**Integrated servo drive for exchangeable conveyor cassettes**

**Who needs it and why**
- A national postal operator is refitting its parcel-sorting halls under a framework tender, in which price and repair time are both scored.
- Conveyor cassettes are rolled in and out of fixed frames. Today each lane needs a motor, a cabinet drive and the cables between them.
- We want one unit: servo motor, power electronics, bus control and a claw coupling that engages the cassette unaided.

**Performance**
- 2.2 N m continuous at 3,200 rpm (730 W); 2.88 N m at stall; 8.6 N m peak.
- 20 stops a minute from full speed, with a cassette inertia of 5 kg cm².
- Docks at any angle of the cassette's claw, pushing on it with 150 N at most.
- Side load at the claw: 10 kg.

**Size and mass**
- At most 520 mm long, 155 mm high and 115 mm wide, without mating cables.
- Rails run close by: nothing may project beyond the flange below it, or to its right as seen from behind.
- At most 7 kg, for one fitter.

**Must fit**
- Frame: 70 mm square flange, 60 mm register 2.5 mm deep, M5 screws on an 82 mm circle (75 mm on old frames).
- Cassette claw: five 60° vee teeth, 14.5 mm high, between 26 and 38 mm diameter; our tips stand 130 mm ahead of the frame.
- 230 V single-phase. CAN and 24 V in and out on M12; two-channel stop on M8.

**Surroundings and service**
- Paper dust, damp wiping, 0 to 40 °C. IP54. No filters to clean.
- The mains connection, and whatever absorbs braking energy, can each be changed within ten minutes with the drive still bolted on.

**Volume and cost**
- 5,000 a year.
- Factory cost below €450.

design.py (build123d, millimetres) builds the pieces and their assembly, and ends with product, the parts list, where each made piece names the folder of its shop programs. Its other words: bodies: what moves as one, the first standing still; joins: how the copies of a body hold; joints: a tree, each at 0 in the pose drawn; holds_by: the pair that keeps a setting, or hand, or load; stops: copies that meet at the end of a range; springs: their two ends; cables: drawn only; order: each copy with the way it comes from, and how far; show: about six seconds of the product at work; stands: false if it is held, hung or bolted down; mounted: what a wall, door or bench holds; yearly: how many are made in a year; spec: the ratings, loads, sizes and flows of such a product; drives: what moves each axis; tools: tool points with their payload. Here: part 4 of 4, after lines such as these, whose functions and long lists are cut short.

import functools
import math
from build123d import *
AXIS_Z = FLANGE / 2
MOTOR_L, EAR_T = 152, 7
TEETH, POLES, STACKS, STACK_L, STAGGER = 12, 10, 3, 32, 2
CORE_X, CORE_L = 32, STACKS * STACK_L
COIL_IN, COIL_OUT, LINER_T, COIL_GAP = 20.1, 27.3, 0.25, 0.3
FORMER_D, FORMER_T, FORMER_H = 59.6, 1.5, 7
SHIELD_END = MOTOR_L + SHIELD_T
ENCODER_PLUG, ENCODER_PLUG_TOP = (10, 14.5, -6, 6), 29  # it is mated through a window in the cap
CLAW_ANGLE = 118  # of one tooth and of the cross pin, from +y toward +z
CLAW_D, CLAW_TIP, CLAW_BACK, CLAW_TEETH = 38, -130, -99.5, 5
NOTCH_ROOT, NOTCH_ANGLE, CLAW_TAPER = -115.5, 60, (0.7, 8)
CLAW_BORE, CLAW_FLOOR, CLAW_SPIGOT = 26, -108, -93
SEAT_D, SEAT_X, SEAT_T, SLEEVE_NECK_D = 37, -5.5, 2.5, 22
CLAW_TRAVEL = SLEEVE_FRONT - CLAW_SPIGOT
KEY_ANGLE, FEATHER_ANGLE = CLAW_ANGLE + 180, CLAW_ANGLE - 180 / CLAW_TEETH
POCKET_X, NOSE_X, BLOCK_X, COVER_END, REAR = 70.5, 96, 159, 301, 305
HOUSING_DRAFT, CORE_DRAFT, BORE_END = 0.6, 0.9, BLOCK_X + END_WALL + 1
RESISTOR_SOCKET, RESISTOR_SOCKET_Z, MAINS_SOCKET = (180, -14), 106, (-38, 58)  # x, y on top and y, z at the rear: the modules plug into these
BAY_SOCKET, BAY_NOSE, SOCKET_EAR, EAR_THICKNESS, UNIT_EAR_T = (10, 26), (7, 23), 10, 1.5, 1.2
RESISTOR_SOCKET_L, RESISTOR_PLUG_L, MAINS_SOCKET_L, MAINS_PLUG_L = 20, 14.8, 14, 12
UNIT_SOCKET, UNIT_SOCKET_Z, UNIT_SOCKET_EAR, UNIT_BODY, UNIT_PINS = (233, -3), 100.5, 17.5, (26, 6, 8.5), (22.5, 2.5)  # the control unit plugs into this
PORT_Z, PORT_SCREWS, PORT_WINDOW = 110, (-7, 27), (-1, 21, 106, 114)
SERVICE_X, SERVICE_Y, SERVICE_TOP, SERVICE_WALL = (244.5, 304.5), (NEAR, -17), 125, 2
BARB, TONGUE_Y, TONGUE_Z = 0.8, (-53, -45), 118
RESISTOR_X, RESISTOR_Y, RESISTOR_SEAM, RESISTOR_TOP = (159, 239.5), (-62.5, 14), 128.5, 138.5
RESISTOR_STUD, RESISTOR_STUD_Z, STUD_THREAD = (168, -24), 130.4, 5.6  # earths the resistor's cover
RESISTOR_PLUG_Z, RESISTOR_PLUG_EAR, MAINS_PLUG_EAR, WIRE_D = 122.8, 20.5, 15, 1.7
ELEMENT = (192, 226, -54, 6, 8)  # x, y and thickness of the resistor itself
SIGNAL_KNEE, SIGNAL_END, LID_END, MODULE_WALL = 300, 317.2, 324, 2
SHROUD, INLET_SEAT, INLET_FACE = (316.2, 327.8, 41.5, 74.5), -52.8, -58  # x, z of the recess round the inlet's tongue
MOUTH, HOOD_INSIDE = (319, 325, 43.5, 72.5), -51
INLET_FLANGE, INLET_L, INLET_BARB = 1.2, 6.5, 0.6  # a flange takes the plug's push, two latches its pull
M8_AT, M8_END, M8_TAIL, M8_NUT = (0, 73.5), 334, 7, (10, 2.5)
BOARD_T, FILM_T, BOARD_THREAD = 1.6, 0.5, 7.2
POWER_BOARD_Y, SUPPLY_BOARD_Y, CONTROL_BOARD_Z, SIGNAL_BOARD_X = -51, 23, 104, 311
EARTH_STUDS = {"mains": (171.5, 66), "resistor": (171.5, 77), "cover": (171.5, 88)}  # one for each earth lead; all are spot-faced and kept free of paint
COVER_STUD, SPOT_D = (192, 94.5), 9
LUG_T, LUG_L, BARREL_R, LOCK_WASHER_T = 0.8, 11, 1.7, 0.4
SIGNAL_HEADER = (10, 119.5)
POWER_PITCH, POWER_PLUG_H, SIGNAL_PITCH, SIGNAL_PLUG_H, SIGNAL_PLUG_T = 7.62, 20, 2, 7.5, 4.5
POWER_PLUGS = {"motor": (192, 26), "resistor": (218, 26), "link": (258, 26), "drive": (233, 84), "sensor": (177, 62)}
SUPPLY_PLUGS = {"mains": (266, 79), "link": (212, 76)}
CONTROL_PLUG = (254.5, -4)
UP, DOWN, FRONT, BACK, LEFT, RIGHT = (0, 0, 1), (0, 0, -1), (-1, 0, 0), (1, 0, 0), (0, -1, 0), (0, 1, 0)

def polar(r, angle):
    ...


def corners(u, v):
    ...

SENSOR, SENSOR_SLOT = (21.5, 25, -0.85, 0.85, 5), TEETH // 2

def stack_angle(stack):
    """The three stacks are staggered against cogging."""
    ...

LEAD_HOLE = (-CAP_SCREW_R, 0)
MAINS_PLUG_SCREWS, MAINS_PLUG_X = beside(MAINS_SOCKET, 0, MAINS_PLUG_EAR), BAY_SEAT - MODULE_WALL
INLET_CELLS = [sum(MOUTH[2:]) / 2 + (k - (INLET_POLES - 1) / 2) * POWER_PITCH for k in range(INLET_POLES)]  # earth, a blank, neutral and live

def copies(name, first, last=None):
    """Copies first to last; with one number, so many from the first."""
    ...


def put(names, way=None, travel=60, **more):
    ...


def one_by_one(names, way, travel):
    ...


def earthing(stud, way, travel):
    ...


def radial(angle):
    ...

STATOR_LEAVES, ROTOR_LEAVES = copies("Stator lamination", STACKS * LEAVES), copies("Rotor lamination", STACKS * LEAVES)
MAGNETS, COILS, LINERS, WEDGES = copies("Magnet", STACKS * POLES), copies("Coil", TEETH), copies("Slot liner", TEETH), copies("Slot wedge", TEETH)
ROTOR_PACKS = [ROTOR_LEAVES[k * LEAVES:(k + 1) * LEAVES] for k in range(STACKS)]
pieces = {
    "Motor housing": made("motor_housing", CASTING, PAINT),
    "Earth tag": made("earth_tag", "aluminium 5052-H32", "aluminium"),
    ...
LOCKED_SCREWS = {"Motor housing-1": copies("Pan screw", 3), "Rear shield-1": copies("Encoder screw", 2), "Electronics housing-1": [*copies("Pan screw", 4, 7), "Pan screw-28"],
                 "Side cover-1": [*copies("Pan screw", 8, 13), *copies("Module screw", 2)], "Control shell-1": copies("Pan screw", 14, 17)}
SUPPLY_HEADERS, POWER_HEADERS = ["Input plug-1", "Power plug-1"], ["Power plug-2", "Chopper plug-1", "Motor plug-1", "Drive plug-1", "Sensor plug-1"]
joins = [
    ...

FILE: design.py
    ["Stop screw-1", "Stem-1", "glue"], ["Set screw-1", "Sleeve-1", "glue"], ["Socket screw-5", "Shaft-1", "glue"],  # threadlocker on the screws that turn with the shaft
    *[[screw, "Electronics housing-1", "glue"] for screw in copies("Motor screw", 4)],  # threadlocker, which also seals these through threads
    *[[screw, casting, "glue"] for casting, screws in LOCKED_SCREWS.items() for screw in screws],  # threadlocker against the motor's shaking
    ["Braking resistor-1", "Resistor cover-1", "glue"],  # potted in
    ["Resistor cover-1", "Resistor base-1", "snap"],
    ["Resistor guard-1", "Resistor cover-1", "glue"],  # heat-proof silicone
    ["Mains inlet-1", "Mains module-1", "snap"],  # its flange is bedded in sealant
]

MOTOR_SCREW_WAYS = [[(NOSE_X - MOTOR_L - 40, 0, 0), (0, y, z)] for y, z in corners(20, 20)]  # along the corner reliefs; the driver passes the flange's slots

order = [
    put("Motor housing-1"),
    put("Earth tag-1", UP, 10),
    {"group": "stator", "steps": [  # the sheets are stacked on a mandrel and welded; the wound stator is impregnated
        put(STATOR_LEAVES[0]), *one_by_one(STATOR_LEAVES[1:], BACK, 3),
        put("Coil former-1", FRONT, 15), put("Coil former-2", BACK, 15), put(LINERS, BACK, 115), put(COILS, in_place="wound"),
        put(WEDGES, BACK, 115), put("Winding sensor-1", BACK, 15)]},
    put("@stator", BACK, 140),
    {"group": "rotor", "steps": [
        put("Shaft-1"), put("Balance ring-1", BACK, 150), put(copies("Pack key", STACKS), radial(KEY_ANGLE), 10),
        *[step for k, pack in enumerate(ROTOR_PACKS, 1) for step in ({"group": f"pack {k}", "steps": [put(pack[0]), *one_by_one(pack[1:], BACK, 3)]}, put(f"@pack {k}", BACK, 145))],
        *[put(magnet, radial(stack_angle(k // POLES) + k * 360 / POLES), 10) for k, magnet in enumerate(MAGNETS)], put("Balance ring-2", BACK, 50), put("Magnet band-1", in_place="wound"),
        put(["Rear bearing inner ring-1", "Rear bearing outer ring-1"], BACK, 35)]},
    put(["Front bearing outer ring-1", "Front bearing inner ring-1"], FRONT, 20), put("Bearing retainer-1", FRONT, 10), put(copies("Pan screw", 3), FRONT, 20),
    put("@rotor", BACK, 190),  # pressed by its stub into the front bearing, whose inner ring stands on a tube that reaches through the retainer
    put("Circlip-1", FRONT, 40),
    {"group": "shield", "steps": [put("Rear shield-1"), put("Grommet-1", FRONT, 20), put("Motor O ring-1", FRONT, 15), put("Housing O ring-1", BACK, 15), put("Wave spring-1", FRONT, 15)]},
    put("@shield", BACK, 35), put(copies("Socket screw", 4), BACK, 30),
    put(["Encoder body-1", "Encoder hub-1"], BACK, 25), put(copies("Encoder screw", 2), BACK, 35), put("Socket screw-5", BACK, 25),
    put("Encoder cap-1", BACK, 30), put(copies("Cap screw", 4), BACK, 35),
    put("Electronics housing-1", BACK, 120),
    *[put(f"Motor screw-{k + 1}", path=path) for k, path in enumerate(MOTOR_SCREW_WAYS)],
    put(["Supply film-1", "Bridge pad-1"], LEFT, 100),
    {"group": "supply", "steps": [put("Supply board-1"), put("Bridge rectifier-1", RIGHT, 10), put([*copies("Link capacitor", 3), *SUPPLY_HEADERS], LEFT, 10)]},
    put("@supply", LEFT, 100), put("Pan screw-28", LEFT, 100), put(copies("Pan screw", 4, 7), LEFT, 100),
    put(["Resistor socket-1", "Unit socket-1"], UP, 25), put([*copies("Pan screw", 22, 23), *copies("Button screw", 2)], UP, 25),  # each socket brings its leads, whose plugs pass its window
    put("Mains socket-1", BACK, 25), put(copies("Pan screw", 24, 25), BACK, 25),
    *earthing(1, LEFT, 100), *earthing(2, LEFT, 100), *earthing(3, LEFT, 100),
    put("Control gasket-1", UP, 20),
    {"group": "control unit", "steps": [
        put("Control shell-1"),
        {"group": "controller", "steps": [put("Control board-1"), put("Unit header-1", DOWN, 10), put("Signal plug-1", UP, 10)]},
        put("@controller", DOWN, 30), put(copies("Pan screw", 14, 17), DOWN, 25)]},
    put("@control unit", UP, 30), put(copies("Sealing washer", 2), UP, 15), put(["Top screw-1", "Deck screw-1"], UP, 35),
    put("Front catch-1", FRONT, 20), put(copies("Catch screw", 2), FRONT, 25),
    put("Port gasket-1", BACK, 30), put("Signal shell-1", BACK, 35), put(copies("Pan screw", 18, 19), BACK, 45), put("Lid gasket-1", BACK, 10),
    {"group": "signal lid", "steps": [put("Signal board-1"), put("Signal plug-2", FRONT, 10), put(copies("M12 socket", 2), BACK, 10), put(copies("M12 O ring", 2), BACK, 20),
                                      put("Signal lid-1", BACK, 25), put(copies("M12 socket nut", 2), BACK, 20)]},
    put("@signal lid", BACK, 25), put(copies("Lid screw", 4), BACK, 35),
    put(copies("Bay gasket", 2), BACK, 30),
    {"group": "tail", "steps": [put("Control tail-1"), put("M8 O ring-1", BACK, 5), put("M8 socket-1", BACK, 15), put("M8 socket nut-1", FRONT, 20), put("Stop plug-1", FRONT, 20)]},
    put("@tail", BACK, 40),
    {"group": "mains", "steps": [put("Mains module-1"), put("Mains inlet-1", LEFT, 15), put("Mains plug-1", FRONT, 15), put(copies("Plug screw", 2), FRONT, 20)]},
    put("@mains", BACK, 40), put(copies("Bonded seal", 4), BACK, 25), put(copies("Cover screw", 6, 9), BACK, 45),
    put("Resistor gasket-1", UP, 10),
    {"group": "resistor", "steps": [put("Resistor cover-1"), put("Braking resistor-1", DOWN, 20), *earthing(5, DOWN, 20),
                                    put("Resistor plug-1", DOWN, 15), put(copies("Pan screw", 26, 27), DOWN, 20), put("Resistor base-1", DOWN, 25),
                                    put("Resistor guard-1", UP, 25)]},
    put("@resistor", UP, 20), put(copies("Pan screw", 20, 21), UP, 30),
    put("Service gasket-1", UP, 15),
    {"group": "service cover", "steps": [put("Service cover-1"), put("Light guide-1", DOWN, 30)]},
    put("@service cover", turn={"at": [SERVICE_X[0], 0, TONGUE_Z], "axis": RIGHT, "angle": -18}, path=[(2, 0, 0.6), (0, 0, 30)]),  # the tongue first, then down onto the latch
    {"group": "power stage", "steps": [
        put("Side cover-1"), put(["Side gasket-1", "Power film-1", "Thermal pad-1"], RIGHT, 15),
        {"group": "inverter", "steps": [put("Power board-1"), put("Inverter module-1", LEFT, 10), put(POWER_HEADERS, RIGHT, 10)]},
        put("@inverter", RIGHT, 20), put(copies("Module screw", 2), RIGHT, 35), put(copies("Pan screw", 8, 13), RIGHT, 35), *earthing(4, RIGHT, 20)]},
    put("@power stage", LEFT, 80), put(copies("Cover screw", 5), LEFT, 25),  # last: its leads are long enough to be plugged while it stands so far off
    put("Shaft key-1", radial(KEY_ANGLE), 10),
    {"group": "coupling", "steps": [put("Sleeve-1"), put("Stem-1", FRONT, 50), put("Spring pin-1", radial(CLAW_ANGLE), 35), put("Feather key-1", radial(FEATHER_ANGLE), 10)]},
    put("@coupling", FRONT, 40), put("Set screw-1", radial(KEY_ANGLE), 12),
    {"group": "claw", "steps": [put("Claw head-1"), put("Claw bush-1", FRONT, 40)]},
    put("Spring-1", FRONT, 120), put("@claw", FRONT, 35), put("Stop washer-1", FRONT, 15), put("Stop screw-1", FRONT, 65),
]


def lead(d, colour, *corners):
    """A cable from corner to corner, bent round each at 3.4 diameters."""
    points = [Vector(p) for p in corners]
    ways = [(b - a).normalized() for a, b in zip(points, points[1:])]
    through = [(points[0], ways[0])]
    for corner, before, after in zip(points[1:], ways, ways[1:]):
        cut = 3.4 * d * math.tan(math.radians(before.get_angle(after) / 2))
        through += [(corner - before * cut, before), (corner + after * cut, after)]
    through.append((points[-1], ways[-1]))
    return {"d": d, "finish": f"{colour} rubber", "through": [["housing", [round(v, 2) for v in p], [round(v, 3) for v in way]] for p, way in through]}


def supply_pole(plug, side, out=0):
    x, z = SUPPLY_PLUGS[plug]
    return x + side * POWER_PITCH / 2, SUPPLY_BOARD_Y - BOARD_T - POWER_PLUG_H - out, z


def power_pole(plug, side, out=0):
    x, z = POWER_PLUGS[plug]
    return x + side * POWER_PITCH / 2, POWER_BOARD_Y + BOARD_T + POWER_PLUG_H + out, z


def mains_pole(side, x):
    """Earth lies at the bottom and live at the top."""
    return x, MAINS_SOCKET[0], MAINS_SOCKET[1] + side * POWER_PITCH


def resistor_pole(side, z):
    """Earth lies on the far side."""
    return RESISTOR_SOCKET[0], RESISTOR_SOCKET[1] + side * POWER_PITCH, z


def unit_pole(side, out=0):
    return UNIT_SOCKET[0] + 9 * side, UNIT_SOCKET[1], UNIT_SOCKET_Z - UNIT_BODY[2] - out


def to_stud(name, y):
    """From that depth to the terminal on one of the housing's earth studs."""
    (x, z), barrel = EARTH_STUDS[name], SUPPLY_BOARD_Y - BARREL_R
    return (x + LUG_L + 7.6, y, z), (x + LUG_L + 7.6, barrel, z), (x + LUG_L, barrel, z)


def from_inlet(side):
    x, z = sum(MOUTH[:2]) / 2, INLET_CELLS[{-1: 0, 0: 2, 1: 3}[side]]
    return (x, INLET_SEAT + INLET_L, z), mains_pole(side, x), mains_pole(side, MAINS_PLUG_X)


def from_mains_socket(side, y):
    back = REAR + EAR_THICKNESS - MAINS_SOCKET_L
    return mains_pole(side, back), mains_pole(side, back - 8), (back - 8, y, mains_pole(side, back)[2])


def link(colour, side, y):
    """In a loop under the housing's roof."""
    start, end = supply_pole("link", side), power_pole("link", side, 8.6)
    return lead(2.2, colour, start, (start[0], y, start[2]), (start[0] + 14, y, 90), (278, y, 90), (278, y, 48), (end[0], y, 48), end, power_pole("link", side))


def chopper(pole, side, inside):
    """From the resistor's socket, in a loop in front of the capacitors."""
    end, top, bottom = power_pole("resistor", side, 7), 70 - inside, 50 + inside
    loop = [(x, end[1], z) for x, z in ((190, top), (242 - inside, top), (242 - inside, bottom), (end[0], bottom))]
    return lead(WIRE_D, "white", resistor_pole(pole, SOCKET_FOOT), resistor_pole(pole, top), *loop, end, power_pole("resistor", side))


COIL_END, COIL_START_R, COIL_FINISH_R = CORE_X + CORE_L + 5, COIL_IN + 2, COIL_OUT - 1.8
WINDING = {"U": (5, 4, 10, 11), "V": (8, 9, 3, 2), "W": (6, 7, 1, 0)}  # each phase's teeth, from its lead to the star point
REVERSED = (0, 3, 4, 7, 8, 11)  # all coils are wound alike; these are entered at their finish, so that U, W and V lie at 45, 165 and 285 electrical degrees


def way_in(tooth):
    return COIL_FINISH_R if tooth % TEETH in REVERSED else COIL_START_R


def way_out(tooth):
    return COIL_START_R if tooth % TEETH in REVERSED else COIL_FINISH_R


def over_coil(tooth, x, r):
    y, z = polar(r, tooth * 360 / TEETH)
    return x, y, AXIS_Z + z


def phase(colour, pole, tooth, in_hole, rise_x):
    """Its loop lets it be plugged with the side cover held aside."""
    hole, last, loop = (LEAD_HOLE[0] + in_hole[0], AXIS_Z + in_hole[1]), power_pole("motor", 2 * pole, 8.4), (-33 + 2.2 * pole, 78)
    to_hole, r = COIL_END + (10 if tooth == TEETH // 2 else 8.5), way_in(tooth)
    return lead(WIRE_D, colour, over_coil(tooth, COIL_END, r), over_coil(tooth, COIL_END + 6, r), (to_hole, *hole), (rise_x, *hole), (rise_x, *loop), (last[0], *loop), last, power_pole("motor", 2 * pole))


def jumper(a, b, level=0, to=way_in):
    """Winding wire from coil a to coil b, counted on past the twelfth; the long ones lie outside the coils' ends, one over another."""
    x, way = COIL_END + 2.8 + level, math.copysign(1, b - a)
    arc = [over_coil(a + way * k / 2, x, COIL_OUT + 0.3) for k in range(2, 2 * abs(b - a) - 1)]
    return lead(0.7, "orange", over_coil(a, COIL_END, way_out(a)), over_coil(a, x, way_out(a)), *arc, over_coil(b, x, to(b)), over_coil(b, COIL_END, to(b)))


def sensor_wire(side):
    """It passes the grommet in a gap between the phase leads."""
    start, (x, z), y = CORE_X + CORE_L + FORMER_T + SENSOR[4], POWER_PLUGS["sensor"], POWER_BOARD_Y + BOARD_T + SIGNAL_PLUG_H
    r, hole, rise = SENSOR[0] + 1.3 + 0.6 * side, (LEAD_HOLE[0] - 0.78, AXIS_Z + 1.34 * side), -33 + 0.6 * side
    return lead(0.8, "yellow", over_coil(SENSOR_SLOT + 0.5, start, r), over_coil(SENSOR_SLOT + 0.5, start + 6, r), (start + 11, *hole), (BORE_END + 0.5, *hole), (BORE_END + 0.5, rise, hole[1]),
                (BORE_END + 0.5, rise, 92), (x + side, y + 3, 92), (x + side, y + 3, z), (x + side, y, z))


ENCODER_LEAD_Y, ELEMENT_Z, SOCKET_FOOT = sum(ENCODER_PLUG[:2]) / 2, RESISTOR_TOP - 2.5 - ELEMENT[4] / 2, RESISTOR_SOCKET_Z - RESISTOR_SOCKET_L / 2
COVER_EARTH, RESISTOR_EARTH_Z = (POWER_BOARD_Y + BARREL_R, COVER_STUD[1]), RESISTOR_STUD_Z - BARREL_R
SIGNAL_LEAD = (CONTROL_PLUG[1], CONTROL_BOARD_Z + BOARD_T + SIGNAL_PLUG_T / 2)
RIBBON = [(POWER_BOARD_Y + BOARD_T + SIGNAL_PLUG_H, POWER_PLUGS["drive"][1]), (-36, POWER_PLUGS["drive"][1]), (-36, 34), (-28.5, 34), (-28.5, 84)]  # y, z

# Rails
#   mains   230 V AC 7.5 A, from the mains inlet by the module's plug; T10A fuse, filter, inrush limiter and bridge on the supply board
#   link    325 V DC 2.6 A (10 A peak), from the bridge and three 330 uF capacitors, to the power board
#   15 V    0.13 A, from the link by a converter on the power board; from it the gate supply, and by a step-down module 3.3 V for that board's processor
#           and for the ribbon's isolator, which feeds its own far side
#   24 V    0.25 A, from the M12 sockets by the signal lead, to the control board
#   9 V     encoder 50 mA, from 24 V on the control board; from it 3.3 V for processor and bus
#   earth   from the inlet by the leading pole of its plug to a stud in the housing; from two more studs to the side cover and to the resistor's cover
# Loads
#   motor             inverter module, 600 V 18 A, by leads U, V, W of 0.75 mm2 (0.97 N m an ampere: 3 A at stall, 10.5 A peak; 201 V at 3200 rpm)
#   braking resistor  chopper transistor and T2A fuse on the power board, by two leads and the module's plug (11 A pulses); it has a thermal fuse of its own
#   encoder           sine, cosine and serial inputs of the control board, by the eight-core lead and the unit's socket; the angle goes on to the
#                     current loop by the ribbon and a digital isolator, at 4 Mbit/s (15 us a frame)
#   temperatures      the winding's PT1000 by its pair, and a thermistor at the inverter module, to the power board's processor
#   stop circuit      M8 socket, by the four-core lead and the ribbon to the power board
cables = [
    *[lead(2.2, colour, *from_inlet(side)) for colour, side in (("brown", 1), ("blue", 0), ("green", -1))],  # live, neutral and earth
    lead(2.2, "brown", *from_mains_socket(1, -8), supply_pole("mains", 1, 9.4), supply_pole("mains", 1)),
    lead(2.2, "blue", *from_mains_socket(0, -8), supply_pole("mains", -1, 9.4), supply_pole("mains", -1)),
    lead(2.2, "green", *from_mains_socket(-1, -15), *to_stud("mains", -15)),
    lead(WIRE_D, "green", (COVER_STUD[0] + LUG_L, *COVER_EARTH), (211, *COVER_EARTH), (211, -39, 89), (205, -39, 38), (205, -26, 38), (202, -12, EARTH_STUDS["cover"][1]), *to_stud("cover", -1)),
    lead(WIRE_D, "green", resistor_pole(1, SOCKET_FOOT), resistor_pole(1, EARTH_STUDS["resistor"][1]), *to_stud("resistor", 2)),
    lead(WIRE_D, "green", (RESISTOR_STUD[0], RESISTOR_STUD[1] + LUG_L, RESISTOR_EARTH_Z), (RESISTOR_STUD[0], *resistor_pole(1, RESISTOR_EARTH_Z)[1:]),
         resistor_pole(1, RESISTOR_EARTH_Z), resistor_pole(1, RESISTOR_PLUG_Z)),
    *[lead(WIRE_D, "white", resistor_pole(side, RESISTOR_PLUG_Z), resistor_pole(side, ELEMENT_Z), (ELEMENT[0], *resistor_pole(side, ELEMENT_Z)[1:])) for side in (-1, 0)],
    chopper(-1, 1, 0), chopper(0, -1, 4), link("red", 1, -20.8), link("black", -1, -23.6),
    phase("white", 1, WINDING["U"][0], (0.55, 0.95), 173.5), phase("red", 0, WINDING["V"][0], (0.55, -0.95), 176), phase("black", -1, WINDING["W"][0], (-1.1, 0), 171),
    *[jumper(*teeth[k:k + 2]) for teeth in WINDING.values() for k in (0, 2)],
    *[jumper(teeth[1], teeth[1] + way * TEETH // 2, level) for level, (teeth, way) in enumerate(zip(WINDING.values(), (-1, 1, 1)), 1)],
    jumper(11, 12, to=way_out), jumper(0, 2, to=way_out),  # star point
    sensor_wire(-1), sensor_wire(1),
    lead(1, "grey", *[(POWER_PLUGS["drive"][0], *p) for p in RIBBON], unit_pole(0, 8), unit_pole(0)),  # ribbon of ten, from poles 1 to 10 of the drive plug to poles 11 to 20 of the socket, folded for slack; drawn by its thickness
    lead(2.8, "grey", (SHIELD_END + ENCODER_PLUG_TOP, ENCODER_LEAD_Y, AXIS_Z), (196.6, ENCODER_LEAD_Y, AXIS_Z), (196.6, UNIT_SOCKET[1], 57), unit_pole(-1, 35), unit_pole(-1)),
    lead(2.6, "yellow", (LID_END - M8_TAIL - SIGNAL_PLUG_H, *M8_AT), *[(292.5, *p) for p in (M8_AT, (12, 44), (-12, 44), (-12, 83))], unit_pole(1, 9), unit_pole(1)),  # its loop lets the tail stand off
    lead(1, "violet", (CONTROL_PLUG[0] + SIGNAL_PLUG_H, *SIGNAL_LEAD), (266, *SIGNAL_LEAD), *[(x, 6, z) for x, z in ((274, PORT_Z), (288, PORT_Z), (293, 105), (308, 105), (308, 112))],
         (290, SIGNAL_HEADER[0], 112), (290, *SIGNAL_HEADER), (SIGNAL_BOARD_X - SIGNAL_PLUG_H, *SIGNAL_HEADER)),  # ribbon of eight; its fold lets the lid stand 40 mm off
]

product = {
    "name": "Integrated servo drive with claw coupling",
    "yearly": 5000,
    "pieces": pieces,
    "bodies": {
        "housing": ["Motor housing-1"],
        "rotor": ["Shaft-1", *copies("Pack key", STACKS), *ROTOR_LEAVES, *MAGNETS, "Magnet band-1", *copies("Balance ring", 2), "Front bearing inner ring-1", "Rear bearing inner ring-1", "Circlip-1",
                  "Encoder hub-1", "Socket screw-5", "Shaft key-1", "Sleeve-1", "Set screw-1", "Stem-1", "Spring pin-1", "Feather key-1", "Spring-1", "Stop washer-1", "Stop screw-1"],
        "claw": ["Claw head-1", "Claw bush-1"],
    },
    "joins": joins,
    "joints": [
        {"name": "shaft", "type": "hinge", "on": "housing", "moves": "rotor", "at": [0, 0, AXIS_Z], "axis": BACK},
        {"name": "claw slide", "type": "slide", "on": "rotor", "moves": "claw", "at": [CLAW_SPIGOT, 0, AXIS_Z], "axis": BACK, "range": [0, CLAW_TRAVEL], "holds_by": "load"},  # greased; the mating claw pushes it back
    ],
    "stops": [{"joint": "claw slide", "at": 0, "between": ["Claw bush-1", "Stop washer-1"]}, {"joint": "claw slide", "at": CLAW_TRAVEL, "between": ["Claw head-1", "Sleeve-1"]}],
    "springs": [{"copy": "Spring-1", "from": ["rotor", [SEAT_X, 0, AXIS_Z]], "to": ["claw", [CLAW_BACK, 0, AXIS_Z]]}],
    "drives": [{"joint": "shaft", "by": ["Coil-1", "Magnet-1"], "rated": 2.2, "peak": 8.6, "speed": 3200 * 6, "brake": False}],  # 2.88 N m at stall, 3200 rpm
    "tools": [{"on": "Claw head-1", "at": [NOTCH_ROOT, 0, AXIS_Z], "payload_kg": 10}],
    "cables": cables,
    "order": order,
    "show": [
        {"move": {"claw slide": CLAW_TRAVEL}, "seconds": 0.8},
        {"move": {"shaft": 180 / CLAW_TEETH}, "seconds": 0.6},
        {"move": {"claw slide": 0}, "seconds": 0.4},
        {"move": {"shaft": 1080}, "seconds": 2.6},
        {"move": {"shaft": 720}, "seconds": 1.6},
    ],
    "stands": False,
    "mounted": ["Motor housing-1"],
    "spec": {"grams": 5970, "volts": 230, "watts": 730, "ip": 54, "mates": [["Motor housing-1", "PCD 82"]]},  # watts at the shaft; IP54 at the shaft's exit, the housing is meant for IP65
}
